Small workshops and machine builders hold parts with vacuum chucks, pick-up tools and handlers. They need an oil-less rotary vane vacuum pump that stands by the machine and runs from an ordinary socket. Oil mist would spoil the parts, and nobody on site wants to top up or change oil.

The operator pushes on the tool hose, plugs in, and sets the holding vacuum by hand without tools; the setting must stay put. Dirt coming from the tool must be visible at a glance. Dust from the pump must not drift back to the tool, and room air must not rush back through the exhaust when the pump stops. Hands must be kept off the hot casing. A mechanic must be able to change worn vanes without disturbing the alignment of the pump.

Only dry air passes through. The pump stands indoors, outside any clean zone.

| Item | Target or limit |
|---|---|
| Yearly volume | 4,000 |
| Suction capacity, free intake | 14 m³/h or more |
| Pressure with the inlet shut | 200 mbar absolute or lower |
| Vacuum held, set by hand | 300 mbar or less, up to 800 mbar or more, below atmosphere |
| Vane life | 5,000 h or more |
| Duty and room | continuous, 5 to 40 °C |
| Supply | 230 V, 50 Hz, single-phase, earthed socket for a CEE 7/7 plug, 5 A at most |
| Length, width, height | 480 × 270 × 310 mm at most, without cord, hoses and what the hoses carry |
| Mass, complete | 27 kg at most |
| Inlet and exhaust ports | ISO 228 G1/2 |
| Tool hose | 13 mm bore |
| Fixing to the machine | four M5 screws from below, 202 × 125 mm apart |

---

## How much chamber 14 m³/h takes

Leakage and hose losses come off the swept volume, so I aim for 18 m³/h. The bore is 110 mm and 63 mm long, with a 98.9 mm rotor standing 5.5 mm above its middle. At the bottom the vanes sweep a ring between 49.4 and 60.5 mm radius: π × (60.5² − 49.4²) × 63 is about 241 cm³ a turn. The vanes take up 19 cm³, and the width of the cells and the air carried over the top cost about 11. That leaves 211 cm³, and × 1,420 rpm × 60 gives 18 m³/h.

Moving 5 litres a second against 85 kPa takes at most 425 W. A 550 W motor leaves 125 W for friction.

A two-pole motor at twice the speed would need half the volume, with a bore of about 87 mm. Its vane tips would run at 13 m/s instead of 8.2. At the same wear per metre, an expected 6,000 h would fall to about 3,800, below the 5,000 asked. The four-pole motor stays.

## A rotor hung on the motor's shaft

A pump with its own bearings needs a coupling, about 65 mm long for a 20 mm shaft. The unit is 434 mm long without one, so with one it would exceed the 480 mm limit. I put the rotor straight on a long motor shaft, 30 mm stepped to 20, with a 6 mm key.

Full vacuum across the rotor pushes with about 0.085 MPa × 98.9 × 62.8 = 530 N. At the shoulder, 32 mm from the rotor's middle, that bends the 20 mm journal to about 21 MPa. Tripled for the notch at the step it is 63, and C45 bears some 250 in endless rotating bending. The motor is bought to order: its drive-end bearing is locked and preloaded, because that bearing sets the rotor's end gaps.

## Gaps of hundredths, all in iron

With no oil to seal them, the gaps must be small: 0.06 mm at the top and at the flange, and 0.12 mm at the end plate, toward which the warm rotor grows. Rotor, cylinder, flange and end plate are all cast iron, so they expand alike. An aluminium cylinder would be lighter, but over 63 mm and 80 K it would grow 0.06 mm more than the rotor and open the end gap by half.

The top gap is set at assembly. The cylinder's two M6 screws pass through 6.8 mm holes, so it can be tapped across. Then two 8 mm dowel holes are reamed through cylinder and flange together. A shim sets the rotor's end gap.

## Seven vanes that need no springs

The vanes are carbon graphite, 31 × 62.85 × 3.92 mm, loose in 4 mm slots set 12 mm off centre. Each weighs about 14 g, and rotation alone presses it on the bore with about 8 to 15 N. It slides about 11 mm out and back each turn, and at full reach 18.8 mm is still held in the slot.

## Air path and set vacuum

Air passes a clear inline filter in the hose, where dirt shows and returning carbon dust is caught. It enters the cylinder's far port and goes through a paper cartridge in the filter box to the vanes. It leaves through the box's second chamber, the near port and a silencer. A light disc in the silencer closes when the pump stops.

The silencer stands above the covers and gets hot, so bare it would burn a hand. The main cover carries a guard round it, 6 mm clear, with nine slots too low for a fingertip at 4 mm. They open some 1,200 mm², over twice as much as the silencer's own vents, and face away from the capacitor.

A throttle in the inlet would set the vacuum but slow every pick-up. I use a bleed valve: a spring holds a poppet shut until the vacuum overcomes it. The spring is 1.41 N/mm and acts on 126 mm², so one turn of the 1.25 mm thread changes the opening point by 140 mbar. Six turns span 56 to 895 mbar. The thread is left-handed, so clockwise deepens the vacuum, and a nylon-tipped screw drags on it to keep the setting.

## Keeping the fan's air on the hot end

The motor's fan draws air in at the rear. Cover and a 2 mm aluminium floor form a duct that leads it along the motor to the cylinder. Flats 128 mm apart on both flanges let it past. The cylinder has eleven fins a side with channels along the flow, and the air leaves through the end cover.

## A place for the run capacitor

The capacitor is 94 mm long and the terminal box is 84 mm wide inside. Under the cover it would lie in warm air, and the cover would have to come off to change it. It gets its own earthed aluminium can on top. The bracket's bolt pulls on a steel spacer that stands on the flange's lug, so the moulded cover carries only the squeeze of a rubber washer.

## Making 4,000 a year

- **Iron:** cylinder, flange and end plate are sand cast with draft, then machined and ground; the bore is honed. The rotor is turned from bar and slit, which asks for straight slots.
- **Filter box:** die cast in A380 with even walls, then faced, drilled and tapped.
- **Covers, silencer and small plastic parts:** injection moulded, with walls mostly near 2.5 mm and draft. The covers are PA6-GF30 because they sit beside hot iron. The silencer's guard is moulded in one with the main cover, and the slide that forms the near side's grooves also forms its slots.
- **Base:** a sawn aluminium extrusion, milled underneath and at the mounts. Bracket and air guide are cut and bent from sheet.
- **Valve parts, bush and spacer:** turned from bar.
- **Others:** vanes are sawn from plate and ground flat. Mounts are moulded in rubber, the gasket is die cut, and the springs are coiled. The canister is a sawn tube with a turned end welded on.
- **Bought:** motor, capacitor, shaft seal, filter papers, barbs, hoses, glands and fasteners.

## Order of assembly

Air guide and base go under the motor, then the four mounts and the glands. The flange with its seal follows, then shim, key and rotor. The cylinder is set, screwed and dowelled, and the vanes slide in. End plate, filter box, regulator and port fittings close the pump. The canister is built onto the main cover on the bench and both are lowered together, the guard over the silencer. The end cover slips over the knob. Wiring, an earth and vacuum test, and the hoses finish it.

## Check against the brief

- **Capacity 14 m³/h:** to be tested. 18 is swept, but three barbs of 10 mm bore each cost about 24 mbar at full flow.
- **200 mbar absolute:** to be tested; 150 is expected.
- **Vacuum 300 to 800 mbar:** to be tested. The valve opens from 56 to 895. At the lowest setting, a lift of 1.5 mm to pass the whole flow would raise the held value to about 220. Whether the drag screw keeps the setting against vibration is to be tested too.
- **Vane life:** to be tested; about 6,000 h expected.
- **Continuous duty at 40 °C:** to be tested. I estimate the cylinder at 80 K above the room with the inlet shut, and heat, run-out and shaft slope together at 0.085 of the 0.12 mm end gap. The 0.06 mm top gap still needs such a sum before release, with the rotor warmer than the cylinder; if it closes, it must be set wider.
- **Supply:** met on the motor's rating of about 4 A, where 5 A is allowed.
- **Size:** met, 434 × 238 × 280 mm with the knob fully out, within 480 × 270 × 310; the silencer's guard is the highest point.
- **Mass:** met as drawn, 24.3 of 27 kg with canister, inline filter and hoses; the stronger canister mount may add up to 2.7 kg.
- **Ports, hose, fixing:** met, with two G1/2 ports, a 13 mm bore and four M5 threads 202 × 125 mm apart.
- **Volume:** the processes suit 4,000 a year; not costed.
- **Vane change:** met. Two, four and six screws free the end cover, box and end plate; rotor and cylinder stay put.
- **Visible dirt:** met by the clear filter. **Dust and air running back:** to be tested.
- **Hands off hot parts:** the covers enclose the casing, and the guard keeps fingers off the silencer. But the guard itself may get hot, and so may the canister's bracket, which stands on the iron flange; to be tested. Before release, the test must show that the guard stays cool enough to touch and lets the exhaust out freely, and whether the bracket needs covering too.

Trade-offs I accept: cylinder and flange remain a matched pair. Taking off the main cover means freeing the capacitor lead in the terminal box, and the silencer can be reached only with that cover off. Only 1.5 mm of rubber lies under the base, which damps buzz but isolates little at running speed. There is no switch, and the pump must be lifted by its base, never by the canister. But the canister sits on top like a handle and hangs on the capacitor's stud, so whoever grabs it could drop 24.3 kg on a foot. Safety here is missed: a lift at the canister's middle, 83 mm from the bracket's upright, puts 238 N × 83 mm on a section of 25 × 3 mm. That is about 530 MPa, and the steel yields at 355. How thick the bracket must be, jerks included, and how the load gets past the capacitor's stud have still to be worked out. No unit may ship until the canister's fastening and bracket are made to carry the whole pump and pass a load test; they will add some mass. A thicker bracket also leads more heat up from the flange, so the capacitor's temperature must be measured with it in a room at 40 °C. The model doesn't have these changes yet: it still has the weaker canister fastening and bracket.

design.py (build123d, millimetres) builds the pieces and their assembly, and ends with product, the parts list, where each made piece names the folder of its shop programs. Its other words: bodies: what moves as one, the first standing still; joins: how the copies of a body hold; joints: a tree, each at 0 in the pose drawn; after: joints that move first; holds_by: the pair that keeps a setting, or hand, or load; stops: copies that meet at the end of a range; followers: pushed along until they touch; springs: their two ends; cables: drawn only; order: each copy with the way it comes from, and how far; show: about six seconds of the product at work; set: formed after fitting; along: threaded on before the wire is fixed; in_place: wound, tied or threaded where it sits; yearly: how many are made in a year; spec: the ratings, loads, sizes and flows of such a product; harnesses: wires and cables with their ends, holds and runs, cut to length; tolerances: datums, sizes and fits that matter, by piece. Part 1 of 2:

FILE: design.py
"""Oil-less rotary vane vacuum pump, 16 m3/h, with run capacitor, inline filter and hose."""
from functools import cache
from math import cos, hypot, radians, sin, sqrt, tan

from build123d import *


ON = (Align.CENTER, Align.CENTER, Align.MIN)
UNDER = (Align.CENTER, Align.CENTER, Align.MAX)
CUT = Mode.SUBTRACT
SIDES = (-1, 1)

# Threads: major diameter, pitch, tap drill
M4, M5, M6, M8, M16F = (4, 0.7, 3.3), (5, 0.8, 4.2), (6, 1, 5), (8, 1.25, 6.8), (16, 1.5, 14.5)
G12, G38 = (20.955, 1.814, 19), (16.662, 1.337, 15.25)  # ISO 228 G1/2 and G3/8
RING_T, RING_SEAT, RING_SUNK = 1.5, 26.25, 1  # DIN 7603 sealing ring and the recess that centres it; drawn unsqueezed
LOCK_T, EARTH_LOCK_T, WAVE_T, LUG_T = 0.8, 0.5, 0.5, 0.8  # DIN 6798 washers M8 and M4, DIN 137 washer, ring terminal

# Covers; x = 0 is the main cover's front edge
AXIS_Z = 113
HALF_W, SKIRT_Z, LEDGE_Z, CROWN_Z, CROWN_HALF = 102.5, 44, 184, 205, 78
CROWN_R = (CROWN_HALF**2 + (CROWN_Z - LEDGE_Z) ** 2) / (2 * (CROWN_Z - LEDGE_Z))
WALL, ROOT_R = 2.5, 1.25  # the mouldings' wall, and the round in their inside corners
DRAFT = 0.6  # moulded sides lean
LEAN = tan(radians(DRAFT))
REAR_X, REAR_R, REAR_RIB = 319, 520, 3
SEAM, KNEE_X, NOSE_X, NOSE_R, NOSE_TAPER, CHIN = 2, -30, -91, 500, 12, 3.5
SKIRT_BEVEL, WELL_D, WELL_CORNER = 2.5, 13, 0.5  # inside the end cover
GROOVES, GROOVE_PITCH, GROOVE_W, GROOVE_DEPTH = 10, 11.75, 8.5, 1.5
GROOVE_Z = [AXIS_Z + (k - (GROOVES - 1) / 2) * GROOVE_PITCH for k in range(GROOVES)]
PANEL_X, PANEL_L, PANEL_H, PANEL_PROUD = 151, 95, 39, 0.3
LOUVRE_L, LOUVRE_H, LOUVRE_PITCH = 44, 6, 48
AIR_IN = [(s * LOUVRE_PITCH, z) for s in (-1, 0, 1) for z in GROOVE_Z]
AIR_OUT = [(0, z) for z in GROOVE_Z[:6]] + [(s * LOUVRE_PITCH, z) for s in SIDES for z in GROOVE_Z[3:]]
PORT_X, PORT_Y, PORT_Z, PORT_WINDOW = 32, 45, 180, 38
PAD_Z, PAD_D = 204, 26
GUARD_D, GUARD_TOP, GUARD_SLOT_L, GUARD_SLOT_H = 48, 280, 36, 4  # keeps fingers off the hot silencer
GUARD_SLOT_Z = [202 + 8 * k for k in range(9)]
CUSHION_T, CUSHION_SQUEEZE = 3, 0.6  # rubber washer under the cover

# Base and mounts
BASE_X, BASE_L, BASE_W, RISER_W, BASE_WALL = 148, 242, 155, 98, 6  # hollow underside
SOLE_Z, FOOT_Z, DECK_Z, RELIEF_L, RELIEF_H = 1.5, 15, 27, 172, 1
MOUNT_L, MOUNT_W, MOUNT_D, MOUNT_T, MOUNT_NECK, SLEEVE_D = 202, 125, 17, 3, 10.5, 7.5
MOUNT_H = FOOT_Z + MOUNT_T
MOUNTS = [(i * MOUNT_L / 2, j * MOUNT_W / 2) for i in SIDES for j in SIDES]
MOTOR_PAD_X, MOTOR_PAD_L, MOTOR_PAD_W = 185, 90, 50
BASE_SCREWS = [(MOTOR_PAD_X - BASE_X + i * MOTOR_PAD_L / 2, j * MOTOR_PAD_W / 2) for i in SIDES for j in SIDES]

# Air guide: the hood's floor, which keeps the fan's air on motor and cylinder; sizes to the middle of the sheet
GUIDE_T, GUIDE_BEND, GUIDE_FRONT, GUIDE_REAR, GUIDE_HALF, WING_L, WING_RISE = 2, 2, 16, 303, 47, 52, 17
FLAP_X, FLAP_W, FLAP_H, TAB_OUT, TAB_H = 308, 88, 15, 56, 22

# Pump; in its pieces z runs from the motor to the knob, y is up, +x is the exhaust side
BORE, LENGTH, ECCENTRIC = 110, 63, 5.5
GAP, PLATE_GAP = 0.06, 0.12  # at top and flange; at the end plate, toward which the warm rotor grows from the motor's fixed bearing
ROTOR_D, ROTOR_L = BORE - 2 * (ECCENTRIC + GAP), LENGTH - GAP - PLATE_GAP
SHIM_T = 0.5  # picked at assembly to set the rotor's gap to the flange
HUB_D, HUB_L, KEY_W, KEY_L, KEY_FLOOR, KEY_TO = 20, 48, 6, 32, 6.5, 12.8  # DIN 6885 key and keyways
HUB_LEAD, RECESS_D, RETAINER_D, RETAINER_T, RETAINER_HOLE = 0.5, 28, 25, 5, 8.5
VANES, SLOT_W, SLOT_OFFSET, SLOT_FLOOR = 7, 4, 12, 16.5
VANE_H, VANE_T, VANE_L, VANE_BEVEL, TIP_PLAY = 31, 3.92, 62.85, 13, 0.02
VANE_SHORT = VANE_H - VANE_T * tan(radians(VANE_BEVEL))
FLANGE_X, FLANGE_D, FLANGE_T, LUG_W = 70, 160, 24, 28
FLANGE_W = 128  # flats on motor and pump flange let the air onto the cylinder's fins
LUG_TOP = PAD_Z - WALL - CUSHION_T + CUSHION_SQUEEZE - AXIS_Z
SPIGOT_D, SPIGOT_DEPTH, MOTOR_BOLT_R = 110, 8, 65  # IEC 60072 flange FF130
SHAFT_D, SHAFT_HOLE, SEAL_D, SEAL_W, SEAL_NOSE, SEAL_LEAD = 30, 31, 47, 7, 27.3, 4  # DIN 3760 seal and its lead-in
BARREL_R, BLOCK_HALF, BLOCK_FOOT, CAST_DRAFT = 64, 62, 40, 1.2
FIN_HALF, FIN_T, FIN_GAP, FIN_FOOT, FINS = 93, 5.5, 7, -61, 11
BOLT_R, BOLT_BOSS, HEAD_SEAT = 66, 18, 7
BOLT_ANGLES, EAR_ANGLES = (0, 60, 120, 180, 246, 300), (45, 135, 215, 315)  # one of each is off pitch: plate, gasket and box fit one way only
SETTING_HOLE = 6.8  # the cylinder is tapped across on its two screws to set the top gap
DOWEL_D, DOWEL_L, DOWEL_AT, DOWEL_DEPTH, DOWEL_WAY = 8, 20, 105, 13, 9  # ISO 2338; drilled and reamed through both pieces once the gap is set
PASSAGE_D, PASSAGE_UP, PORT_SEAT, PORT_SPOT, PORT_DEPTH, PORT_DRILL = 13, 49, 31, 2, 15, 24
PLATE_T, SLOT_R, PORT_SLOT_W, PORT_SLOT_DEPTH = 12, 49, 14, 7
INLET_ARC, OUTLET_ARC, INLET_AT, OUTLET_AT = (126, 236), (16, 54), 210, 22
EAR_R, EAR_D, EAR_T = 86, 16, 8
GASKET_T, GASKET_FITTED = 1.5, 1.2
BOX_R, BOX_WALL, BOX_DEPTH, BOX_DRAFT, DIVIDER_X = 78.5, 4, 44, 1.6, 21
BOSS_TOP, POST_TOP, POST_Y, POST_DOWN = 56, 64, 45, 28
CARTRIDGE_R, CARTRIDGE_D, CARTRIDGE_BORE, CARTRIDGE_L, CARTRIDGE_SEAL, HOLDER_L, HOLDER_GRIP = 44, 52, 26, 47, 4.5, 16, 0.35
SQUEEZE = (CARTRIDGE_L - BOX_DEPTH - GASKET_FITTED) / 2
BORE_Z = AXIS_Z - ECCENTRIC
MOTOR_X, PLATE_X = FLANGE_X + FLANGE_T, FLANGE_X - LENGTH
BOX_X = PLATE_X - PLATE_T - GASKET_FITTED
PORT_UP, PORT_ALONG = PORT_Z - BORE_Z, FLANGE_X - PORT_X

# Motor, built to the pump maker's order, and its terminal box
MOTOR_D, MOTOR_L, MOTOR_FLANGE_T, MOTOR_NECK, COWL_L = 150, 212, 9, 38, 56
TBOX_W, TBOX_FLOOR, TBOX_RIM, TBOX_WALL, LID_T, LID_SCREWS = 90, 76, 128, 3, 3, 78
GLAND_X, GLAND_Y, LEAD_GLAND_Z, EARTH_Y, EARTH_BOSSES, POLE_PITCH = 175, 116, 138, 92, [(155, 128), (218, 98)], 10
CORD_D, LEAD_D, LEAD_HOLE, LEAD_X, LEAD_Z = 7.2, 5.7, 13, 280, 148
COVER_SCREW_X, COVER_SCREW_Z, COVER_PAD_D, COVER_PAD_PROUD, COVER_WASHER_T = (130, 240), GROOVE_Z[4], 13, 0.2, 1

# Regulator; z = 0 is its body's shoulder
KNOB_Z, KNOB_D, KNOB_TIP_D, KNOB_H, KNOB_CONE, KNOB_SKIRT, FLUTES = 155, 44, 37.5, 18.5, 11, 5, 96
REG_HEX, REG_L, REG_THREAD, REG_BORE, REG_ROOM, BLEED_D, BLEED_Z = 28, 24, 12, 14, 14, 8, 7
TURNS_IN, TURNS_OUT, COLLAR_D, COLLAR_T, STEM_D, KNURL_L, DRAG_Z = 4, 2, 10, 2, 5.96, 14, 19
INSERT_HEX, INSERT_L, INSERT_BORE, INSERT_NECK, INSERT_GROOVE, INSERT_FOOT = 12, KNOB_H - WALL, 5.9, 10, 3, 6
POPPET_D, POPPET_T, POPPET_HUB, POPPET_BORE, POPPET_LAND, POPPET_RELIEF, POPPET_LIFT = 17, 3, 9, 6, 5, 6.5, 5
REG_SPRING = dict(wire=1.1, outer=12, active_coils=7, free_length=24, fitted_length=18.5)  # opens at 60 to 900 mbar of vacuum, 620 as it stands
COLLAR_Z, KNOB_SEAT = REG_ROOM - TURNS_OUT * M8[1], REG_L + TURNS_IN * M8[1]
SPRING_Z = -REG_THREAD - POPPET_T - REG_SPRING["fitted_length"]
POPPET_L = POPPET_T + REG_SPRING["fitted_length"] - POPPET_LIFT
CLIP_Z, CLIP_GROOVE, CLIP_W = SPRING_Z - 1.6, 4, 0.8  # DIN 6799 groove, behind an ISO 7089 washer
STEM_END = CLIP_Z - 3

# Silencer; z = 0 is its shoulder on the bush
BUSH_HEX, BUSH_H, BUSH_THREAD, BUSH_BORE, BUSH_TAP = 25, 14, 12, 13, 9.6
BUSH_DRILL = 11.7
SIL_D, SIL_H, SIL_HEX, SIL_HEX_TOP, SIL_NECK_D, SIL_NECK_H, SIL_LID_T = 31, 75, 27, 9, 19, 3.5, 2
DISH_D, DISH_DEPTH, PIP_D = 26, 0.3, 4
SIL_THREAD, SIL_BORE, SIL_SEAT, SIL_STEP, SIL_MOUTH, SOCKET_L = 7.5, 11, 6, 11.5, 27, 18
LID_THREAD, LID_DEPTH, LID_ROOT_R = (28, 1), 4, 1
VENTS, VENT_Z, VENT_PITCH, VENT_L, VENT_H, VENT_TURN = 4, 21, 13.3, 19, 6, 36
DISC_D, DISC_T, DISC_LIFT, PILOT_L, PILOT_T, PILOT_PLAY = 16, 2.5, 5, 8, 1.4, 0.25
BLOW_SPRING = dict(wire=0.5, outer=6, active_coils=26, free_length=52, fitted_length=SIL_H - SOCKET_L - SIL_SEAT - DISC_T)

# Capacitor canister
CAN_X, CAN_Z, CAN_D, CAN_L, CAN_T, CAN_CORNER, CAP_L, CAP_SPIGOT = 52, 249.5, 50, 128, 1, 2, 36, 10
CAN_END_T, CAN_END_SPIGOT = 3, 47.7
BRACKET_Z, BRACKET_T, BRACKET_W, BRACKET_TOE, BRACKET_EAR, BRACKET_BEND, STUD_HOLE = 209.5, 3, 25, 11.5, 16, 4, 8.5
SPACER_X, SPACER_HEX, SPACER_H = FLANGE_X + FLANGE_T / 2, 22, 3
SPACER_D, SPACER_L = 12.8, BRACKET_Z - SPACER_H - AXIS_Z - LUG_TOP  # spigot that takes the bolt's force past the cover
NIPPLE_X, NIPPLE_D, NIPPLE_WAIST, NIPPLE_NECK, NIPPLE_L = 205, 13, 9.5, 8, 15
NIPPLE_BORE, NIPPLE_HOLE, NIPPLE_SPIGOT, TONGUE_L, TAIL_D, TAIL_L = 6, 9, 5, 6, 8.5, 4
BOOT_D, BOOT_BORE, BOOT_L = 11, 8, 8
CAPACITOR_D, CAPACITOR_L, TAG_PITCH, CAN_EARTH, EARTH_HOLE = 40, 94, 16, 106, 4.3
CAP_SCREW_ANGLES, CAP_SCREW_L, CAP_SCREW_HOLE, CAP_SCREW_PILOT, CAP_RIB, CAP_RIB_ROOT = (-50, 30), 6.5, 3.2, 2.3, 5, 1.8

# Inline filter and hoses
FILTER_AT, FILTER_YAW, FILTER_DIP, FILTER_ROLL = (165, -46, 299.5), -25, 13, -16
SHELL_W, SHELL_H, SHELL_L, SHELL_ROOF, SHELL_RIM, SHELL_WALL, SPOUT_D, SPOUT_END = 62, 46, 16, 21, 5, 2, 21, 44
DIRECTOR_W, DIRECTOR_H, SHELL_ROOT_R = 0.6, 0.3, 1.2
PLEATS, BARB_COLLAR, BARB_L, TAIL_HIGH = 10, 3.5, 24, 28
HOSE_D, HOSE_BORE, WIRE_PITCH = 19, 13, 4.5
PUMP_HOSE = [(PORT_X, PORT_Y, 240), (44, 36, 292)]
TOOL_HOSE = [(335, -40, 240), (344, 56, 206), (175, 55, 206), (112, 50, 211.5), (114, -4, 215.3), (129, -62, 213.5)]
TOOL_BENDS, PUMP_BENDS = [55, 65, 35, 150, 38, 110], [120, 58, 42]


def polar(r, angle):
    return r * cos(radians(angle)), r * sin(radians(angle))


PLATE_BOLTS = [polar(BOLT_R, a) for a in BOLT_ANGLES]
DOWELS = [polar(s * BOLT_R, DOWEL_AT) for s in SIDES]
CYLINDER_SCREWS = [(0, s * BOLT_R) for s in SIDES]
MOTOR_BOLTS = [polar(MOTOR_BOLT_R, 45 + 90 * k) for k in range(4)]
EARS = [polar(EAR_R, a) for a in EAR_ANGLES]
PASSAGES = [(s * PORT_Y, PASSAGE_UP) for s in SIDES]
POSTS = [(s * POST_Y, -POST_DOWN) for s in SIDES]
REGULATOR, CARTRIDGE = (0, KNOB_Z - BORE_Z), polar(CARTRIDGE_R, INLET_AT)
SLOT_HOLES = [CARTRIDGE, polar(SLOT_R, OUTLET_AT)]
CAP_SCREWS = [Plane((*polar(CAN_D / 2, a), -CAP_SPIGOT / 2), z_dir=(*polar(1, a), 0)) for a in CAP_SCREW_ANGLES]
TAP_DEPTH = {"motor": 13.5, "cylinder": 16, "plate": 11, "lug": 14, "post": 11.5}


def side_y(z):
    """Half the covers' width at a height."""
    return HALF_W - (z - SKIRT_Z) * LEAN


def facing(z, up=1):
    """A face at height z that looks up or down, with x and y as in the piece."""
    return lambda points: [Plane((x, y, z), z_dir=(0, 0, up)) for x, y in points]


def turned(*profile):
    """A solid of revolution about z, from (radius, z) corners."""
    with BuildPart() as solid:
        with BuildSketch(Plane.XZ):
            Polygon(*profile, align=None)
        revolve(axis=Axis.Z)
    return solid.part


def ring(bore, outside, height):
    return turned((bore / 2, 0), (outside / 2, 0), (outside / 2, height), (bore / 2, height))


def drilled(d, depth):
    """The room of a blind hole below z = 0, with the drill's point."""
    return turned((0, 0), (0, -depth - 0.3 * d), (d / 2, -depth), (d / 2, 0))


def tapped(thread, depth, drill_depth=None):
    """The room of a blind tapped hole below z = 0, as a rule drilled three pitches deeper."""
    d, pitch, drill = thread
    return drilled(drill, drill_depth or depth + 3 * pitch) + turned((0, 0), (0, -depth), (d / 2, -depth), (d / 2, 0))


def stud(thread, length):
    """A turned male thread below z = 0, with its relief and lead."""
    r, pitch = thread[0] / 2, thread[1]
    root = r - 0.7 * pitch
    return turned((0, 0), (0, -length), (root, -length), (r, 0.7 * pitch - length), (r, -relief(thread)), (root, -relief(thread)), (root, 0))


def relief(thread):
    return 3 if thread[1] > 1.3 else 2


def hexagon(flats, height):
    with BuildPart() as prism:
        with BuildSketch():
            RegularPolygon(flats / 2, 6, major_radius=False)
        extrude(amount=height)
        Cone(flats * 0.48 + height * sqrt(3), flats * 0.48, height, align=ON, mode=Mode.INTERSECT)
    return prism.part


# ---- Covers

@cache
def hood(side, rear, top, below=0):
    """The main cover as a solid, set in by so much at its sides, rear and top."""
    foot, ledge = SKIRT_Z - below, LEDGE_Z - top
    with BuildPart() as body:
        with BuildSketch(Plane.YZ.offset(-below)):
            with Locations((0, CROWN_Z - CROWN_R)):
                Circle(CROWN_R - top)
            with Locations((0, ledge)):
                Rectangle(2 * HALF_W, CROWN_R, align=ON[1:], mode=Mode.INTERSECT)
            with Locations((0, foot)):
                Trapezoid(2 * (side_y(foot) - side), ledge - foot, 90 - DRAFT, align=ON[1:])
        extrude(amount=REAR_X + 20)
        with Locations(Location((REAR_X - REAR_R, 0, 0), (0, 0, 180))):
            Cone(REAR_R - rear + LEDGE_Z * LEAN, REAR_R - rear - LEDGE_Z * LEAN, 2 * LEDGE_Z, align=ON, mode=Mode.INTERSECT)
        back = body.faces().filter_by(GeomType.CONE).edges().filter_by(lambda e: e.center().Z > foot + 1)
        eaves = body.edges().filter_by(Axis.X).filter_by(lambda e: e.center().Z > foot + 1 and abs(e.center().Y) > CROWN_HALF + 5)
        fillet(back + eaves, 2.5 if not side else 1.5)
    return body.part


@cache
def make_main_cover():
    screws = [(x, COVER_SCREW_Z) for x in COVER_SCREW_X]
    with BuildPart() as cover:
        add(hood(0, 0, 0))
        with BuildPart(mode=CUT):
            with Locations(*[(REAR_X / 2, 0, z) for z in GROOVE_Z]):
                Box(REAR_X + 10, 3 * HALF_W, GROOVE_W)
            add(hood(GROOVE_DEPTH, REAR_RIB, 0, 1), mode=CUT)
        with BuildSketch(Plane((PANEL_X, -side_y(AXIS_Z) + 2, AXIS_Z), (1, 0, 0), (0, -1, LEAN))):
            RectangleRounded(PANEL_L, PANEL_H, 3.5)
        extrude(amount=2 + PANEL_PROUD, taper=5)
        with BuildSketch(Plane.XZ.offset(-side_y(COVER_SCREW_Z) - COVER_PAD_PROUD)), Locations(*screws):  # pads for the washers
            Circle(COVER_PAD_D / 2)
        extrude(amount=WALL, taper=-5)
        add(Pos(PORT_X, -PORT_Y) * guard_form(0))
        add(hood(GROOVE_DEPTH + WALL, REAR_RIB + WALL - 1, WALL, 5), mode=CUT)
        with BuildSketch(Plane.YZ.offset(REAR_X + 1)), Locations(*AIR_IN):  # cooling air inlet
            Rectangle(LOUVRE_L, LOUVRE_H)
        extrude(amount=-16, taper=1, mode=CUT)
        with Locations((SPACER_X, 0, PAD_Z)):
            Cylinder(PAD_D / 2 + 2, WALL, align=UNDER)
            Cylinder(PAD_D / 2, WALL, align=ON, mode=CUT)
        add(cover_holes(), mode=CUT)
        crown = cover.faces().filter_by(GeomType.CYLINDER).sort_by(SortBy.AREA)[-2:].sort_by(Axis.Z)[-1]
        fillet([edge for window in crown.inner_wires().sort_by(Axis.X)[:2] for edge in window.edges()], 1.5)  # the inlet's window and the guard's root
        add(Pos(PORT_X, -PORT_Y) * guard_form(WALL), mode=CUT)
        with BuildSketch(Plane.XZ.offset(PORT_Y + GUARD_D / 2 + 2)), Locations(*[(PORT_X, z) for z in GUARD_SLOT_Z]):  # exhaust outlet
            Rectangle(GUARD_SLOT_L, GUARD_SLOT_H)
        extrude(amount=-16, taper=1, mode=CUT)
        with BuildSketch(Plane.XZ.offset(-HALF_W - 1)):  # notch for the terminal box, two screws, and the capacitor lead's way out
            with Locations((MOTOR_PAD_X, GROOVE_Z[-1] - 2)):
                Rectangle(TBOX_W + 3, LEDGE_Z, align=UNDER[1:])
            with Locations(*screws):
                Circle(2.4)
            with Locations((LEAD_X, LEAD_Z)):
                Circle(LEAD_HOLE / 2)
        extrude(amount=10, taper=1, mode=CUT)
    return cover.part


def guard_form(inset):
    """The silencer's guard as a solid, set in by so much; it starts below the cover's crown."""
    r, top, foot = GUARD_D / 2 - inset, GUARD_TOP - inset, LEDGE_Z + 1 - 2 * inset
    with BuildPart() as form:
        add(turned((0, foot), (r + (top - foot) * LEAN, foot), (r, top), (0, top)))
        fillet(form.edges().group_by(Axis.Z)[-1], 2.5 - inset / 2)
    return form.part


def cover_holes():
    with BuildPart() as pins:
        with BuildSketch(Plane.XY.offset(CROWN_Z + 1)):
            with Locations((PORT_X, PORT_Y)):
                Circle(PORT_WINDOW / 2 + 0.5)
            with Locations((SPACER_X, 0)):
                Circle(SPACER_D / 2 + 0.8)
            with Locations((NIPPLE_X, 0)):
                Circle(BOOT_D / 2 - 0.05)
        extrude(amount=LEDGE_Z - CROWN_Z - 2, taper=2)
    return pins.part


@cache
def nose(side, front, below=0, taper=NOSE_TAPER):
    """The end cover as a solid, set in by so much at its sides, and at its front and top."""
    with BuildPart() as body:
        for x in (-SEAM, KNEE_X, NOSE_X - 2):
            draft, past = -x * LEAN, max(KNEE_X - x, 0)
            foot = SKIRT_Z - below + draft + past * tan(radians(CHIN))
            inset = (min(side, front) if past and front else side) + draft + past * tan(radians(taper))
            with BuildSketch(Plane.YZ.offset(x)), Locations((0, foot)):
                Trapezoid(2 * (side_y(foot) - inset), LEDGE_Z - front - draft - foot, 90 - DRAFT, align=ON[1:])
        loft(ruled=True)
        with Locations((NOSE_X + NOSE_R, 0, 0)):
            Cylinder(NOSE_R - front, CROWN_Z, align=ON, mode=Mode.INTERSECT)
        rim = body.edges().filter_by(lambda e: e.center().Z > AXIS_Z - 20 and e.center().X < -SEAM - 1 and abs(e.center().X - KNEE_X) > 1)
        fillet(rim, 1.5 if side else 2.5)
        with BuildPart():
            with Locations(Location((0, 0, CROWN_Z - CROWN_R), (0, 90, 0))):
                Sphere(CROWN_R - front)
            with Locations((-SEAM, 0, LEDGE_Z - front - 1.5)):
                Box(-NOSE_X, 2 * HALF_W, CROWN_R, align=(Align.MAX, Align.CENTER, Align.MIN), mode=Mode.INTERSECT)
    return body.part


def skirt_bevel():
    """The room that bevels the skirt's inner edges and runs out at the knee, so that the mould shuts there at over 3 degrees"""
    with BuildPart() as room:
        for x, bevel in ((-SEAM, SKIRT_BEVEL), (KNEE_X, 0)):
            draft, below = -x * LEAN, 6 + bevel
            foot = SKIRT_Z + draft
            half = side_y(foot) - GROOVE_DEPTH - WALL - draft + bevel
            with BuildSketch(Plane.YZ.offset(x)), Locations((0, foot - below)):
                Trapezoid(2 * (half + below), 2 * below, 45, align=ON[1:])
        loft(ruled=True)
    return room.part


@cache
def make_end_cover():
    seat = BOX_X - POST_TOP
    wells = [(y, BORE_Z + z) for y, z in POSTS]
    with BuildPart() as cover:
        add(nose(0, 0))
        for s in SIDES:
            floor = Plane((0, s * (side_y(AXIS_Z) - GROOVE_DEPTH), AXIS_Z), (1, s * LEAN, 0), (-LEAN, s, LEAN))
            with BuildSketch(floor), GridLocations(1, GROOVE_PITCH, 1, GROOVES), Locations((-22, 0)):
                Trapezoid(GROOVE_W + 1, 44, 90 - DRAFT, rotation=-90)
            extrude(amount=4, mode=CUT)
        add(nose(GROOVE_DEPTH + WALL, WALL, 5), mode=CUT)
        add(skirt_bevel(), mode=CUT)
        with BuildPart():  # screw wells
            with BuildSketch(Plane.YZ.offset(seat)), Locations(*wells):
                Circle(WELL_D / 2 + WALL)
            extrude(amount=NOSE_X - seat, taper=-1)
            add(nose(1, 1), mode=Mode.INTERSECT)
        fillet(cover.faces().filter_by(GeomType.CONE).edges().filter_by(lambda e: e.is_closed and e.center().X < seat - WALL), ROOT_R)
        with BuildPart(mode=CUT) as hollows:
            with BuildSketch(Plane.YZ.offset(seat - WALL)), Locations(*wells):
                Circle(WELL_D / 2)
            extrude(amount=NOSE_X - seat, taper=-1)
            fillet(hollows.edges().group_by(Axis.X)[-1], WELL_CORNER)
        add(end_cover_holes(), mode=CUT)
        with BuildSketch(Plane.YZ.offset(NOSE_X - 1)), Locations(*AIR_OUT):  # cooling air outlet
            RectangleRounded(LOUVRE_L - 2, LOUVRE_H, 1)
        extrude(amount=10, taper=1, mode=CUT)
    return cover.part


def end_cover_holes():
    with BuildPart() as pins:
        with BuildSketch(Plane.YZ.offset(BOX_X - POST_TOP)):
            with Locations(*[(y, BORE_Z + z) for y, z in POSTS]):
                Circle(3.3)
        extrude(amount=-WALL - 1, taper=-1)
        with BuildSketch(Plane.YZ.offset(NOSE_X + WALL + 1)), Locations((0, KNOB_Z)):
            Circle(KNOB_D / 2 + 1)
        extrude(amount=-WALL - 2, taper=-1)
    return pins.part


# ---- Base

def base_section():
    """The extrusion's outline, as (y, z)."""
    inner, under = RISER_W / 2 - BASE_WALL, DECK_Z - BASE_WALL
    half = [(inner - 2, under), (inner, under - 2), (inner, SOLE_Z), (BASE_W / 2, SOLE_Z), (BASE_W / 2, FOOT_Z - 0.8), (BASE_W / 2 - 0.8, FOOT_Z),
            (RISER_W / 2 + 1, FOOT_Z), (RISER_W / 2, FOOT_Z + 1), (RISER_W / 2, DECK_Z - 0.8), (RISER_W / 2 - 0.8, DECK_Z)]
    return half + [(-y, z) for y, z in reversed(half)]


def make_base():
    with BuildPart() as base:
        with BuildSketch(Plane.YZ):
            Polygon(*base_section(), align=None)
        extrude(amount=BASE_L / 2, both=True)
        Box(RELIEF_L, BASE_W, SOLE_Z + RELIEF_H, align=ON, mode=CUT)
        with BuildSketch():
            for x, y in MOUNTS:
                SlotCenterPoint((x, 1.5 * y), (x, y), MOUNT_NECK)
        extrude(amount=FOOT_Z, mode=CUT)
        with Locations(*facing(DECK_Z)(BASE_SCREWS)):
            Hole(4.5)
    return base.part


def make_mount():
    r, neck, bore = MOUNT_D / 2, MOUNT_NECK / 2 + 0.25, SLEEVE_D / 2
    with BuildPart() as mount:
        add(turned((bore, 0), (r, 0), (r, SOLE_Z), (neck, SOLE_Z), (neck, FOOT_Z), (r, FOOT_Z), (r, MOUNT_H), (bore, MOUNT_H)))
        fillet(mount.edges().filter_by(GeomType.CIRCLE).group_by(SortBy.RADIUS)[-1], 0.5)
    return mount.part


def make_mount_sleeve():
    return ring(M5[0], SLEEVE_D, MOUNT_H)


def folded(plane, width, *corners):
    """A strip of the air guide's sheet, bent along these corners."""
    with BuildPart() as strip:
        with BuildSketch(plane):
            with BuildLine():
                FilletPolyline(*corners, radius=GUIDE_BEND + GUIDE_T / 2)
            trace(line_width=GUIDE_T)
        extrude(amount=width, dir=plane.z_dir)
    return strip.part


def make_air_guide():
    (wing, rise), (tab, foot) = polar(WING_L, WING_RISE), polar(TAB_OUT, WING_RISE)
    with BuildPart() as guide:  # floor and wings, a tab that shuts the notch under the terminal box, and the rear flap
        add(folded(Plane.YZ.offset(GUIDE_FRONT), GUIDE_REAR - GUIDE_FRONT, (-GUIDE_HALF - wing, rise), (-GUIDE_HALF, 0), (GUIDE_HALF, 0), (GUIDE_HALF + wing, rise)))
        add(folded(Plane.YZ.offset(MOTOR_PAD_X - TBOX_W / 2), TBOX_W, (GUIDE_HALF + wing, rise), (GUIDE_HALF + tab, foot), (GUIDE_HALF + tab, foot + TAB_H)))
        add(folded(Plane.XZ.offset(-FLAP_W / 2), FLAP_W, (GUIDE_REAR, 0), (FLAP_X, 0), (FLAP_X, FLAP_H)))
        with Locations((BASE_X, 0)), Locations(*BASE_SCREWS):
            Hole(4.5)
    return guide.part


# ---- Pump

def flange_outline():
    with BuildSketch() as outline:
        Circle(FLANGE_D / 2)
        Rectangle(FLANGE_W, 2 * FLANGE_D, mode=Mode.INTERSECT)
    return outline.sketch


def flange_casting(stock=0):
    with BuildPart() as casting:
        with BuildSketch() as outline:
            add(flange_outline())
            Rectangle(LUG_W, LUG_TOP + 2.5, align=ON[1:])
            fillet(outline.vertices(), 3)
        extrude(outline.sketch, FLANGE_T + stock, taper=CAST_DRAFT)
        if stock:
            extrude(outline.sketch, -stock, taper=CAST_DRAFT)
    return casting.part


def make_flange():
    with BuildPart() as flange:
        add(flange_casting())
        split(bisect_by=Plane.ZX.offset(LUG_TOP), keep=Keep.BOTTOM)
        for d, depth in ((SPIGOT_D, SPIGOT_DEPTH), (SEAL_D, SPIGOT_DEPTH + SEAL_W), (SHAFT_HOLE, FLANGE_T)):
            Cylinder(d / 2, depth, align=ON, mode=CUT)
        with Locations(*facing(0, -1)(MOTOR_BOLTS)):
            add(tapped(M8, TAP_DEPTH["motor"]), mode=CUT)
        with Locations((0, -ECCENTRIC, FLANGE_T)), Locations(*CYLINDER_SCREWS):
            add(tapped(M6, TAP_DEPTH["cylinder"]), mode=CUT)
        with Locations((0, -ECCENTRIC, FLANGE_T)), Locations(*DOWELS):
            add(drilled(DOWEL_D, DOWEL_DEPTH), mode=CUT)
        with Locations(Plane((0, LUG_TOP, FLANGE_T / 2), z_dir=(0, 1, 0))):
            add(tapped(M8, TAP_DEPTH["lug"]), mode=CUT)
    return flange.part


def channel_end(y):
    """Where the air channel between two fins ends, clear of barrel, screw bosses and ports."""
    rounds = [(0, 0, BARREL_R), *[(abs(cx), cy, BOLT_BOSS / 2) for cx, cy in PLATE_BOLTS]]
    ends = [cx + sqrt((r + FIN_GAP / 2) ** 2 - (y - cy) ** 2) for cx, cy, r in rounds if abs(y - cy) < r + FIN_GAP / 2]
    return BLOCK_HALF + FIN_GAP / 2 if y > BLOCK_FOOT else max(ends)


def cylinder_casting(stock=0):
    middle, pitch = Plane.XY.offset(LENGTH / 2), FIN_T + FIN_GAP
    with BuildPart() as casting:
        with BuildSketch(middle) as outline:
            Circle(BOLT_R + BOLT_BOSS / 2)
            Rectangle(2 * BLOCK_HALF + 4, PORT_UP + RING_SUNK + PORT_SPOT, align=ON[1:])
            with Locations((0, FIN_FOOT)):
                Rectangle(2 * FIN_HALF, FINS * pitch - FIN_GAP, align=ON[1:])
            for y in (FIN_FOOT + k * pitch - FIN_GAP / 2 for k in range(1, FINS)):
                for s in SIDES:
                    SlotCenterPoint((s * FIN_HALF, y), (s * channel_end(y), y), FIN_GAP, mode=CUT)
            fillet(outline.vertices().filter_by(lambda v: abs(v.X) > FIN_HALF - 1 or not FIN_FOOT + 1 < v.Y < BOLT_R), 2.5)
        extrude(amount=LENGTH / 2 + stock, taper=CAST_DRAFT)
        mirror(about=middle)
    return casting.part


def make_cylinder():
    with BuildPart() as cylinder:
        add(cylinder_casting())
        Cylinder(BORE / 2, LENGTH, align=ON, mode=CUT)
        with Locations(*facing(LENGTH)(PLATE_BOLTS)):
            add(tapped(M6, TAP_DEPTH["plate"]), mode=CUT)
        with Locations(*facing(LENGTH)(CYLINDER_SCREWS)):
            CounterBoreHole(SETTING_HOLE / 2, 5.5, HEAD_SEAT)
        with Locations(*facing(LENGTH)(DOWELS)):
            CounterBoreHole(DOWEL_D / 2, DOWEL_WAY / 2, LENGTH - DOWEL_DEPTH)
        with Locations(*facing(LENGTH)(PASSAGES)):
            add(drilled(PASSAGE_D, LENGTH - PORT_ALONG), mode=CUT)
        with Locations(*[Plane((s * PORT_Y, PORT_UP, PORT_ALONG), z_dir=(0, 1, 0)) for s in SIDES]):  # ISO 228 G1/2 ports
            add(turned((0, 0), (RING_SEAT / 2, 0), (RING_SEAT / 2, RING_SUNK), (PORT_SEAT / 2, RING_SUNK), (PORT_SEAT / 2, 5), (0, 5)), mode=CUT)
            add(tapped(G12, PORT_DEPTH, PORT_DRILL), mode=CUT)
    return cylinder.part


def eared(r):
    """A disc with the four ears of the filter box's screws."""
    with BuildSketch() as outline:
        Circle(r)
        with Locations(*[Rot(Z=a) * Pos(EAR_R / 2, 0) for a in EAR_ANGLES]):
            SlotCenterToCenter(EAR_R, EAR_D)
        fillet(outline.vertices().filter_by(lambda v: abs(hypot(v.X, v.Y) - r) < 0.01 and abs(v.Y) > 1), 4)
    return outline.sketch


def plate_casting(stock=0):
    with BuildPart() as casting:
        extrude(eared(FLANGE_D / 2), PLATE_T + stock, taper=CAST_DRAFT)
        if stock:
            extrude(eared(FLANGE_D / 2), -stock, taper=CAST_DRAFT)
    return casting.part


def make_end_plate():
    with BuildPart() as plate:
        add(plate_casting())
        with BuildSketch():
            for start, end in (INLET_ARC, OUTLET_ARC):
                with BuildLine(mode=Mode.PRIVATE):
                    middle = CenterArc((0, 0), SLOT_R, start, end - start)
                SlotArc(middle, PORT_SLOT_W)
        extrude(amount=PORT_SLOT_DEPTH, dir=(0, 0, 1), mode=CUT)
        for places, d in ((PASSAGES + SLOT_HOLES, PASSAGE_D), (PLATE_BOLTS, 6.6), (EARS, M5[0])):
            with Locations(*facing(PLATE_T)(places)):
                Hole(d / 2)
    return plate.part


def make_rotor():
    with BuildPart() as rotor:
        with BuildSketch():
            Circle(ROTOR_D / 2)
            Circle(HUB_D / 2, mode=CUT)
            Rectangle(KEY_TO, KEY_W, align=(Align.MIN, Align.CENTER), mode=CUT)
            with PolarLocations(0, VANES), Locations((SLOT_FLOOR, -SLOT_OFFSET)):
                Rectangle(ROTOR_D, SLOT_W, align=(Align.MIN, Align.CENTER), mode=CUT)
        extrude(amount=ROTOR_L)
        Cone(HUB_D / 2 + HUB_LEAD, HUB_D / 2 - HUB_LEAD, 2 * HUB_LEAD, align=ON, mode=CUT)
        with Locations((0, 0, HUB_L)):
            Cylinder(RECESS_D / 2, ROTOR_L, align=ON, mode=CUT)
    return rotor.part


def make_retainer():
    return ring(RETAINER_HOLE, RETAINER_D, RETAINER_T)


def make_vane():
    with BuildPart() as vane:
        with BuildSketch():
            Polygon((0, -VANE_T / 2), (VANE_SHORT, -VANE_T / 2), (VANE_H, VANE_T / 2), (0, VANE_T / 2), align=None)
        extrude(amount=VANE_L)
    return vane.part


def vane_heel(angle):
    """How far out a vane's heel stands when its slot is at this angle and its tip is on the bore."""
    cx, cy = polar(ECCENTRIC, -90 - angle)
    return min(cx + sqrt((BORE / 2 - TIP_PLAY) ** 2 - (y - SLOT_OFFSET - cy) ** 2) - h for y, h in ((VANE_T / 2, VANE_H), (-VANE_T / 2, VANE_SHORT)))


def chambers(r, bar):
    """The suction and muffler chambers, either side of the dividing bar."""
    with BuildSketch() as rooms:
        Circle(r)
        with Locations((DIVIDER_X, 0)):
            Rectangle(bar, 2 * BOX_R, mode=CUT)
        fillet(rooms.vertices().filter_by(lambda v: abs(v.Y) > 1), 4)
    return rooms.sketch


def make_gasket():
    with BuildPart() as gasket:
        with BuildSketch():
            add(eared(FLANGE_D / 2))
            add(chambers(BOX_R - BOX_WALL - 0.5, BOX_WALL + 2), mode=CUT)
            with Locations(*EARS):
                Circle(2.75, mode=CUT)
        extrude(amount=GASKET_T)
    return gasket.part


def box_casting():
    roof = BOX_DEPTH + BOX_WALL
    with BuildPart() as box:
        with BuildSketch():
            Circle(BOX_R)
        extrude(amount=roof, taper=BOX_DRAFT)
        fillet(box.edges().group_by(Axis.Z)[-1], 4)
        extrude(eared(FLANGE_D / 2), EAR_T, taper=2)
        for places, r, top in (([REGULATOR], 15.5, BOSS_TOP + RING_SUNK), (POSTS, 7, POST_TOP)):
            with BuildSketch(Plane.XY.offset(roof)), Locations(*places):
                Circle(r)
            extrude(amount=top - roof, taper=2)
        fillet(box.edges().filter_by_position(Axis.Z, roof, roof).filter_by(lambda e: e.radius < 20), 1.5)
        with BuildPart(mode=CUT) as rooms:
            extrude(chambers(BOX_R - BOX_WALL, BOX_WALL - 1), BOX_DEPTH, taper=BOX_DRAFT)
            fillet(rooms.edges().group_by(Axis.Z)[-1], 1.5)
        with Locations((*CARTRIDGE, BOX_DEPTH)):  # the cartridge's seal is pushed tight onto this spigot
            r = CARTRIDGE_BORE / 2 + HOLDER_GRIP
            add(turned((r - 3.4, 0), (r - 2.6, -HOLDER_L), (r - 1.1, -HOLDER_L), (r - 0.4, 2 - HOLDER_L), (r, 0)))
        fillet(box.edges().filter_by_position(Axis.Z, BOX_DEPTH, BOX_DEPTH).filter_by(lambda e: e.is_closed), 0.6)
    return box.part


def make_filter_box():
    with BuildPart() as box:
        add(box_casting())
        with Locations(*facing(EAR_T)(EARS)):
            Hole(2.75)
        with Locations((*REGULATOR, BOSS_TOP + RING_SUNK)):
            CounterBoreHole(G12[0] / 2, RING_SEAT / 2, RING_SUNK)  # ISO 228 G1/2
        with Locations(*facing(POST_TOP)(POSTS)):
            add(tapped(M6, TAP_DEPTH["post"]), mode=CUT)
    return box.part


# ---- Regulator

def make_regulator_body():
    with BuildPart() as body:
        add(hexagon(REG_HEX, REG_L))
        add(stud(G12, REG_THREAD))
        with Locations((0, 0, REG_ROOM)):
            Cylinder(REG_BORE / 2, REG_ROOM + REG_THREAD, align=UNDER, mode=CUT)
        Hole(M8[0] / 2)
        with Locations(Plane((0, 0, BLEED_Z), z_dir=(0, 1, 0))):
            Hole(BLEED_D / 2)
        with Locations(Plane((0, 0, DRAG_Z), z_dir=(0, 1, 0))):
            Cylinder(M5[0] / 2, REG_HEX, align=ON, mode=CUT)
    return body.part


def make_spindle():
    r = STEM_D / 2
    with BuildPart() as spindle:
        add(turned((0, STEM_END), (r - 0.5, STEM_END), (r, STEM_END + 0.5), (r, KNOB_SEAT + KNURL_L - 0.5), (r - 0.5, KNOB_SEAT + KNURL_L), (0, KNOB_SEAT + KNURL_L)))
        with Locations((0, 0, COLLAR_Z)):
            Cylinder(COLLAR_D / 2, COLLAR_T, align=UNDER)
            add(stud(M8, KNOB_SEAT - COLLAR_Z), rotation=(180, 0, 0))
        with Locations((0, 0, CLIP_Z - CLIP_W)):
            add(ring(CLIP_GROOVE, COLLAR_D, CLIP_W), mode=CUT)
    return spindle.part


def make_poppet():
    with BuildPart() as poppet:
        Cylinder(POPPET_D / 2, POPPET_T, align=UNDER)
        Cylinder(POPPET_HUB / 2, POPPET_L, align=UNDER)
        Hole(POPPET_BORE / 2)  # a short close land seals on the stem, and lets the disc lie flat on its seat
        with Locations(*facing(-POPPET_L, -1)([(0, 0)])):
            add(drilled(POPPET_RELIEF, POPPET_L - POPPET_LAND), mode=CUT)
    return poppet.part


def coil(wire, outer, fitted_length, **_):
    return ring(outer - 2 * wire, outer, fitted_length)


def make_regulator_spring():
    return coil(**REG_SPRING)


def star(r, depth, points):
    return [polar(r - depth * (k % 2), 180 * k / points) for k in range(2 * points)]


def make_knob_insert():
    with BuildPart() as insert:  # pressed on the spindle's knurl; its foot is the inward stop
        with BuildSketch():
            RegularPolygon(INSERT_HEX / 2, 6, major_radius=False)
            Circle(INSERT_BORE / 2, mode=CUT)
        extrude(amount=INSERT_L)
        with Locations((0, 0, INSERT_FOOT)):
            add(ring(INSERT_NECK, 2 * INSERT_HEX, INSERT_GROOVE), mode=CUT)
    return insert.part


def make_knob():
    r, tip, waist, hub = KNOB_D / 2, KNOB_TIP_D / 2, KNOB_H - KNOB_CONE, INSERT_HEX / 2 + WALL
    with BuildPart() as knob:
        for z, radius in ((waist, r - 0.3), (KNOB_H, tip)):
            with BuildSketch(Plane.XY.offset(z)):
                Polygon(*star(radius, 0.4, FLUTES), align=None)
        loft(ruled=True)
        add(turned((0, -KNOB_SKIRT), (r, -KNOB_SKIRT), (r - 0.2, waist), (0, waist)))
        add(turned((0, -KNOB_SKIRT), (r - WALL, -KNOB_SKIRT), (r - WALL - 0.3, waist), (tip - WALL + 0.4, KNOB_H - WALL), (hub + 0.3, KNOB_H - WALL), (hub, 1), (0, 1)), mode=CUT)
        Cylinder(INSERT_NECK / 2 - 1, INSERT_L, align=ON, mode=CUT)
        add(make_knob_insert(), mode=CUT)
    return knob.part


# ---- Silencer and blow-off valve

def make_reducing_bush():
    with BuildPart() as bush:
        add(hexagon(BUSH_HEX, BUSH_H))
        add(stud(G12, BUSH_THREAD))
        with Locations((0, 0, BUSH_H)):
            add(tapped(G38, BUSH_TAP, BUSH_DRILL), mode=CUT)  # ISO 228 G3/8
            Hole(BUSH_BORE / 2)
    return bush.part


def silencer_room():
    r, lid = SIL_MOUTH / 2, LID_THREAD[0] / 2
    return turned((0, -SIL_THREAD), (SIL_BORE / 2 - 0.2, -SIL_THREAD), (SIL_BORE / 2, SIL_SEAT), (11, SIL_SEAT), (11.1, SIL_STEP), (r - 0.7, SIL_STEP),
                  (r, SIL_H - LID_DEPTH - 1), (lid, SIL_H - LID_DEPTH - 1), (lid, SIL_H), (0, SIL_H))


def make_silencer():
    with BuildPart() as body:
        with BuildSketch(Plane.XY.offset(SIL_NECK_H)):
            RegularPolygon(SIL_HEX / 2, 6, major_radius=False)
            Circle(SIL_D / 2 - 0.3, mode=Mode.INTERSECT)
        extrude(amount=SIL_HEX_TOP - SIL_NECK_H)
        add(turned((0, -SIL_THREAD), (G38[0] / 2, -SIL_THREAD), (G38[0] / 2, 0), (SIL_NECK_D / 2, 0), (SIL_NECK_D / 2, SIL_HEX_TOP), (SIL_D / 2, SIL_HEX_TOP), (SIL_D / 2, SIL_H), (0, SIL_H)))
        add(silencer_room(), mode=CUT)
        with BuildSketch(Plane.XZ.offset(SIL_D / 2)), Locations(*[(0, VENT_Z + k * VENT_PITCH) for k in range(VENTS)]):
            Rectangle(VENT_L + 1, VENT_H)
        extrude(amount=-8, taper=15, mode=CUT)
    return body.part


def make_silencer_lid():
    r = LID_THREAD[0] / 2
    with BuildPart() as lid:
        Cylinder(SIL_D / 2, SIL_LID_T, align=ON)
        fillet(lid.edges().group_by(Axis.Z)[-1], 0.6)
        add(turned((PIP_D / 2, SIL_LID_T), (PIP_D / 2, SIL_LID_T - DISH_DEPTH), (DISH_D / 2, SIL_LID_T - DISH_DEPTH), (DISH_D / 2, SIL_LID_T)), mode=CUT)
        add(turned((r - 2.2, 0), (r - 2, -LID_DEPTH), (r, -LID_DEPTH), (r, 0)))
        add(turned((1.9, 0), (2.1, -SOCKET_L), (3.6, -SOCKET_L), (3.8, 0)))  # guides the disc's stem
        fillet(lid.faces().filter_by_position(Axis.Z, 0, 0).sort_by(SortBy.AREA)[-1].edges(), LID_ROOT_R)
    return lid.part


def make_blow_off_disc():
    top = SIL_H - SIL_SEAT - DISC_LIFT
    with BuildPart() as disc:
        add(turned((0, 0), (DISC_D / 2, 0), (DISC_D / 2 - 0.1, DISC_T), (2.15, DISC_T), (1.55, top - 2), (0.7, top), (0, top)))
        with BuildSketch(), PolarLocations(0, 3):  # wings that pilot the disc in the seat's bore
            Rectangle(SIL_BORE / 2 - PILOT_PLAY, PILOT_T, align=(Align.MIN, Align.CENTER))
        extrude(amount=-PILOT_L, taper=1)
    return disc.part


def make_blow_off_spring():
    return coil(**BLOW_SPRING)


# ---- Capacitor canister

def make_spacer():
    with BuildPart() as spacer:
        add(hexagon(SPACER_HEX, SPACER_H))
        Cylinder(SPACER_D / 2, SPACER_L, align=UNDER)
        Hole(STUD_HOLE / 2)
    return spacer.part


def make_bracket():
    back, height = CAN_X - BRACKET_T - SPACER_X, CAN_Z - BRACKET_Z
    with BuildPart() as bracket:
        with BuildSketch(Plane.XZ) as section:
            with Locations((back, 0)):
                Rectangle(BRACKET_TOE - back, BRACKET_T, align=Align.MIN)
                Rectangle(BRACKET_T, height + BRACKET_EAR, align=Align.MIN)
            fillet(section.vertices().sort_by_distance((back + BRACKET_T, BRACKET_T))[0], BRACKET_BEND)
            fillet(section.vertices().sort_by_distance((back, 0))[0], BRACKET_BEND + BRACKET_T)
        extrude(amount=BRACKET_W / 2, both=True)
        Hole(STUD_HOLE / 2)
        with Locations(Plane((back, 0, height), z_dir=(-1, 0, 0))):  # the capacitor's stud
            Hole(STUD_HOLE / 2)
    return bracket.part


def make_canister_end():
    with BuildPart() as end:  # welded to the tube and dressed flush, as the can is too deep to draw
        Cylinder(CAN_D / 2, CAN_END_T, align=ON)
        fillet(end.edges().group_by(Axis.Z)[0], CAN_CORNER)
        with Locations((0, 0, CAN_CORNER)):
            add(ring(CAN_END_SPIGOT, CAN_D, CAN_END_T), mode=CUT)
        Hole(STUD_HOLE / 2)
    return end.part


def make_canister():
    with BuildPart() as can:
        with Locations((0, 0, CAN_CORNER)):
            add(ring(CAN_D - 2 * CAN_T, CAN_D, CAN_L - CAN_CORNER))
        with Locations(Plane((0, 0, CAN_EARTH), z_dir=(1, 0, 0))):  # earth screw
            Cylinder(EARTH_HOLE / 2, CAN_D, align=ON, mode=CUT)
        with Locations((0, 0, CAN_L)), Locations(*CAP_SCREWS):
            Hole(CAP_SCREW_HOLE / 2, 2 * CAN_T)
    return can.part


def cap_moulding():
    r, spigot = CAN_D / 2, CAN_D / 2 - CAN_T
    with BuildPart() as cap:
        add(turned((0, -CAP_SPIGOT), (spigot - 0.29, -CAP_SPIGOT), (spigot - 0.2, 0), (r - 0.5, 0), (r, 0.5), (r - 0.35, CAP_L), (0, CAP_L)))
        fillet(cap.edges().group_by(Axis.Z)[-1], 2.5)
        with BuildPart(mode=CUT) as room:
            with BuildSketch(Plane.XY.offset(-CAP_SPIGOT)) as mouth:
                Circle(spigot - 1.6)
                with Locations((0, 3.8 - r)):
                    Rectangle(CAN_D, 5, align=UNDER[1:], mode=CUT)  # pad for the nipple
                with Locations(*[Rot(Z=a) * Pos(r - CAP_SCREW_L, 0) for a in CAP_SCREW_ANGLES]):  # ribs for the screws
                    Rectangle(CAP_SCREW_L, CAP_RIB, align=(Align.MIN, Align.CENTER), mode=CUT)
                fillet(mouth.vertices().filter_by(lambda v: hypot(v.X, v.Y) > spigot - 2 and abs(v.Y) > 1), CAP_RIB_ROOT)
            extrude(amount=CAP_SPIGOT + CAP_L - WALL, taper=DRAFT)
            fillet(room.edges().group_by(Axis.Z)[-1], ROOT_R)
    return cap.part


def make_canister_cap():
    with BuildPart() as cap:
        add(cap_moulding())
        with Locations(Plane((0, 0, NIPPLE_X - CAN_X - CAN_L), z_dir=(0, -1, 0))):
            Cylinder(NIPPLE_HOLE / 2, CAN_D, align=ON, mode=CUT)
        with Locations(*CAP_SCREWS):
            Hole(CAP_SCREW_PILOT / 2, CAP_SCREW_L + 1)
    return cap.part


def nipple_pin(end):
    """The bore from the neck to one end, with its draft."""
    r, neck = NIPPLE_BORE / 2, 4
    return turned((0, neck), (r, neck), (r + abs(end - neck) * LEAN, end), (0, end))


def make_nipple():
    r, waist, neck, spigot, tail, tip = NIPPLE_D / 2, NIPPLE_WAIST / 2, NIPPLE_NECK / 2, NIPPLE_HOLE / 2 - 0.05, TAIL_D / 2, -NIPPLE_SPIGOT - TONGUE_L
    with BuildPart() as nipple:
        add(turned((0, NIPPLE_L - 5), (r, NIPPLE_L - 5), (r, NIPPLE_L), (0, NIPPLE_L)))
        fillet(nipple.edges().filter_by(GeomType.CIRCLE), 1.5)
        add(turned((0, tip), (spigot, tip), (spigot, 0), (r, 0), (r, 1), (neck, 3), (neck, 4.5), (waist, 4.5), (waist, NIPPLE_L - 1),
                   (tail, NIPPLE_L - 1), (tail, NIPPLE_L + TAIL_L - 1), (tail - 0.2, NIPPLE_L + TAIL_L), (0, NIPPLE_L + TAIL_L)))
        add([nipple_pin(tip), nipple_pin(NIPPLE_L + TAIL_L)], mode=CUT)
        with Locations((0, 0, tip)):  # leaves a tongue that the lead is tied to
            Box(NIPPLE_D, NIPPLE_D, TONGUE_L, align=(Align.MAX, Align.CENTER, Align.MIN), mode=CUT)
    return nipple.part


def make_lead_boot():
    return ring(BOOT_BORE, BOOT_D, BOOT_L)


# ---- Inline filter and hoses

def shell_form(inset):
    """One half of the inline filter as a solid, without its rim and spout."""
    with BuildPart() as form:
        for z, w, h in ((0, SHELL_W, SHELL_H), (SHELL_L - inset, SHELL_W - 0.3, SHELL_H - 0.3), (SHELL_ROOF - inset, SPOUT_D + 2, SPOUT_D + 2)):
            with BuildSketch(Plane.XY.offset(z)):
                RectangleRounded(w - 2 * inset, h - 2 * inset, 2.5 - inset / 2)
        loft(ruled=True)
        if inset:
            fillet(form.edges().filter_by(lambda e: abs(e.center().Z - SHELL_L + inset) < 0.01), SHELL_ROOT_R)
    return form.part


def spout_bore():
    r = G38[0] / 2  # ISO 228 G3/8
    return turned((0, SHELL_ROOF - SHELL_WALL), (r - 0.3, SHELL_ROOF - SHELL_WALL), (r, SPOUT_END - 12), (r, SPOUT_END), (0, SPOUT_END))

def make_filter_shell():
    with BuildPart() as shell:
        add(shell_form(0))
        with BuildSketch():
            RectangleRounded(SHELL_W + 1, SHELL_H + 2 * SHELL_RIM, 2)
        extrude(amount=WALL, taper=1)
        with BuildSketch(Plane.XY.offset(SHELL_ROOF)):
            Circle(SPOUT_D / 2 + 0.2)
        extrude(amount=SPOUT_END - SHELL_ROOF, taper=DRAFT)
        with BuildSketch(Plane.XY.offset(SHELL_L)), GridLocations(SHELL_W - SHELL_WALL - 0.6, 1, 2, 1):  # the side walls stand proud of the roof
            Rectangle(SHELL_WALL, SHELL_H - 5)
        extrude(amount=1.8, taper=2)
        add(shell_form(SHELL_WALL), mode=CUT)
        add(spout_bore(), mode=CUT)
        with BuildSketch():  # energy director on half the rim, which melts into the other shell
            RectangleRounded(SHELL_W - 1, SHELL_H - 1, 2)
            RectangleRounded(SHELL_W - 1 - 2 * DIRECTOR_W, SHELL_H - 1 - 2 * DIRECTOR_W, 2 - DIRECTOR_W, mode=CUT)
            Rectangle(SHELL_W, SHELL_H, align=UNDER[1:], mode=CUT)
        extrude(amount=-DIRECTOR_H, taper=30)
        with GridLocations(SHELL_W - 12, 1, 2, 1):  # pegs and sockets locate the halves for welding
            with Locations((0, (SHELL_H + SHELL_RIM) / 2)):
                Cone(0.9, 1, 1.2, align=UNDER)
            with Locations((0, -(SHELL_H + SHELL_RIM) / 2)):
                Cone(1.1, 1, 1.5, align=ON, mode=CUT)
    return shell.part


def make_filter_element():
    width, height, depth = SHELL_W - 2 * SHELL_WALL - 0.3, SHELL_H - 2 * SHELL_WALL - 0.3, SHELL_L - SHELL_WALL
    folds = [(-height / 2 + (height - 1) * k / (2 * PLEATS), depth * (-1) ** k) for k in range(2 * PLEATS + 1)]
    with BuildPart() as element:
        with BuildSketch(Plane.YZ):
            for (a, u), (b, v) in zip(folds, folds[1:]):
                Polygon(*[(a, u), (a + 1, u), (b + 1, v), (b, v)][:: 1 if v > u else -1], align=None)
        extrude(amount=width / 2, both=True)
        add(shell_form(SHELL_WALL) + mirror(shell_form(SHELL_WALL), Plane.XY, mode=Mode.PRIVATE), mode=Mode.INTERSECT)
    return element.part


def hose_tail(start, length, neck, count):
    """A plain neck, then the barbs."""
    r, step = HOSE_BORE / 2, (length - neck) / count
    barbs = [p for k in range(count) for p in ((r + 0.65, start + neck + k * step), (r - 0.1, start + neck + (k + 1) * step))]
    return turned((0, start), (r, start), (r, start + neck), *barbs, (0, start + length))


def make_filter_barb():
    with BuildPart() as barb:
        Cylinder(G38[0] / 2, 10, align=UNDER)
        Cylinder(SPOUT_D / 2, BARB_COLLAR, align=ON)
        fillet(barb.edges().group_by(Axis.Z)[-1], 1.5)
        add(hose_tail(BARB_COLLAR, BARB_L, 8, 4))
        Hole(5)
    return barb.part


def make_inlet_barb():
    with BuildPart() as barb:
        add(hexagon(26, 8))
        add(stud(G12, 13))
        add(hose_tail(8, TAIL_HIGH, 5.6, 5))
        Hole(5)
    return barb.part


FILTER = Pos(FILTER_AT) * Rot(Z=FILTER_YAW) * Rot(Y=FILTER_DIP) * Rot(X=FILTER_ROLL) * Plane.YZ.location
SHELLS = [FILTER * Rot(X=a) * Pos(0, 0, DIRECTOR_H / 2) for a in (180, 0)]  # standing on their energy directors, which the weld melts down
COLLAR_END = DIRECTOR_H / 2 + SPOUT_END + BARB_COLLAR
HOSE_FOOT = PORT_Z + RING_T + 8


def on_filter(z):
    return (FILTER * Pos(0, 0, z)).position
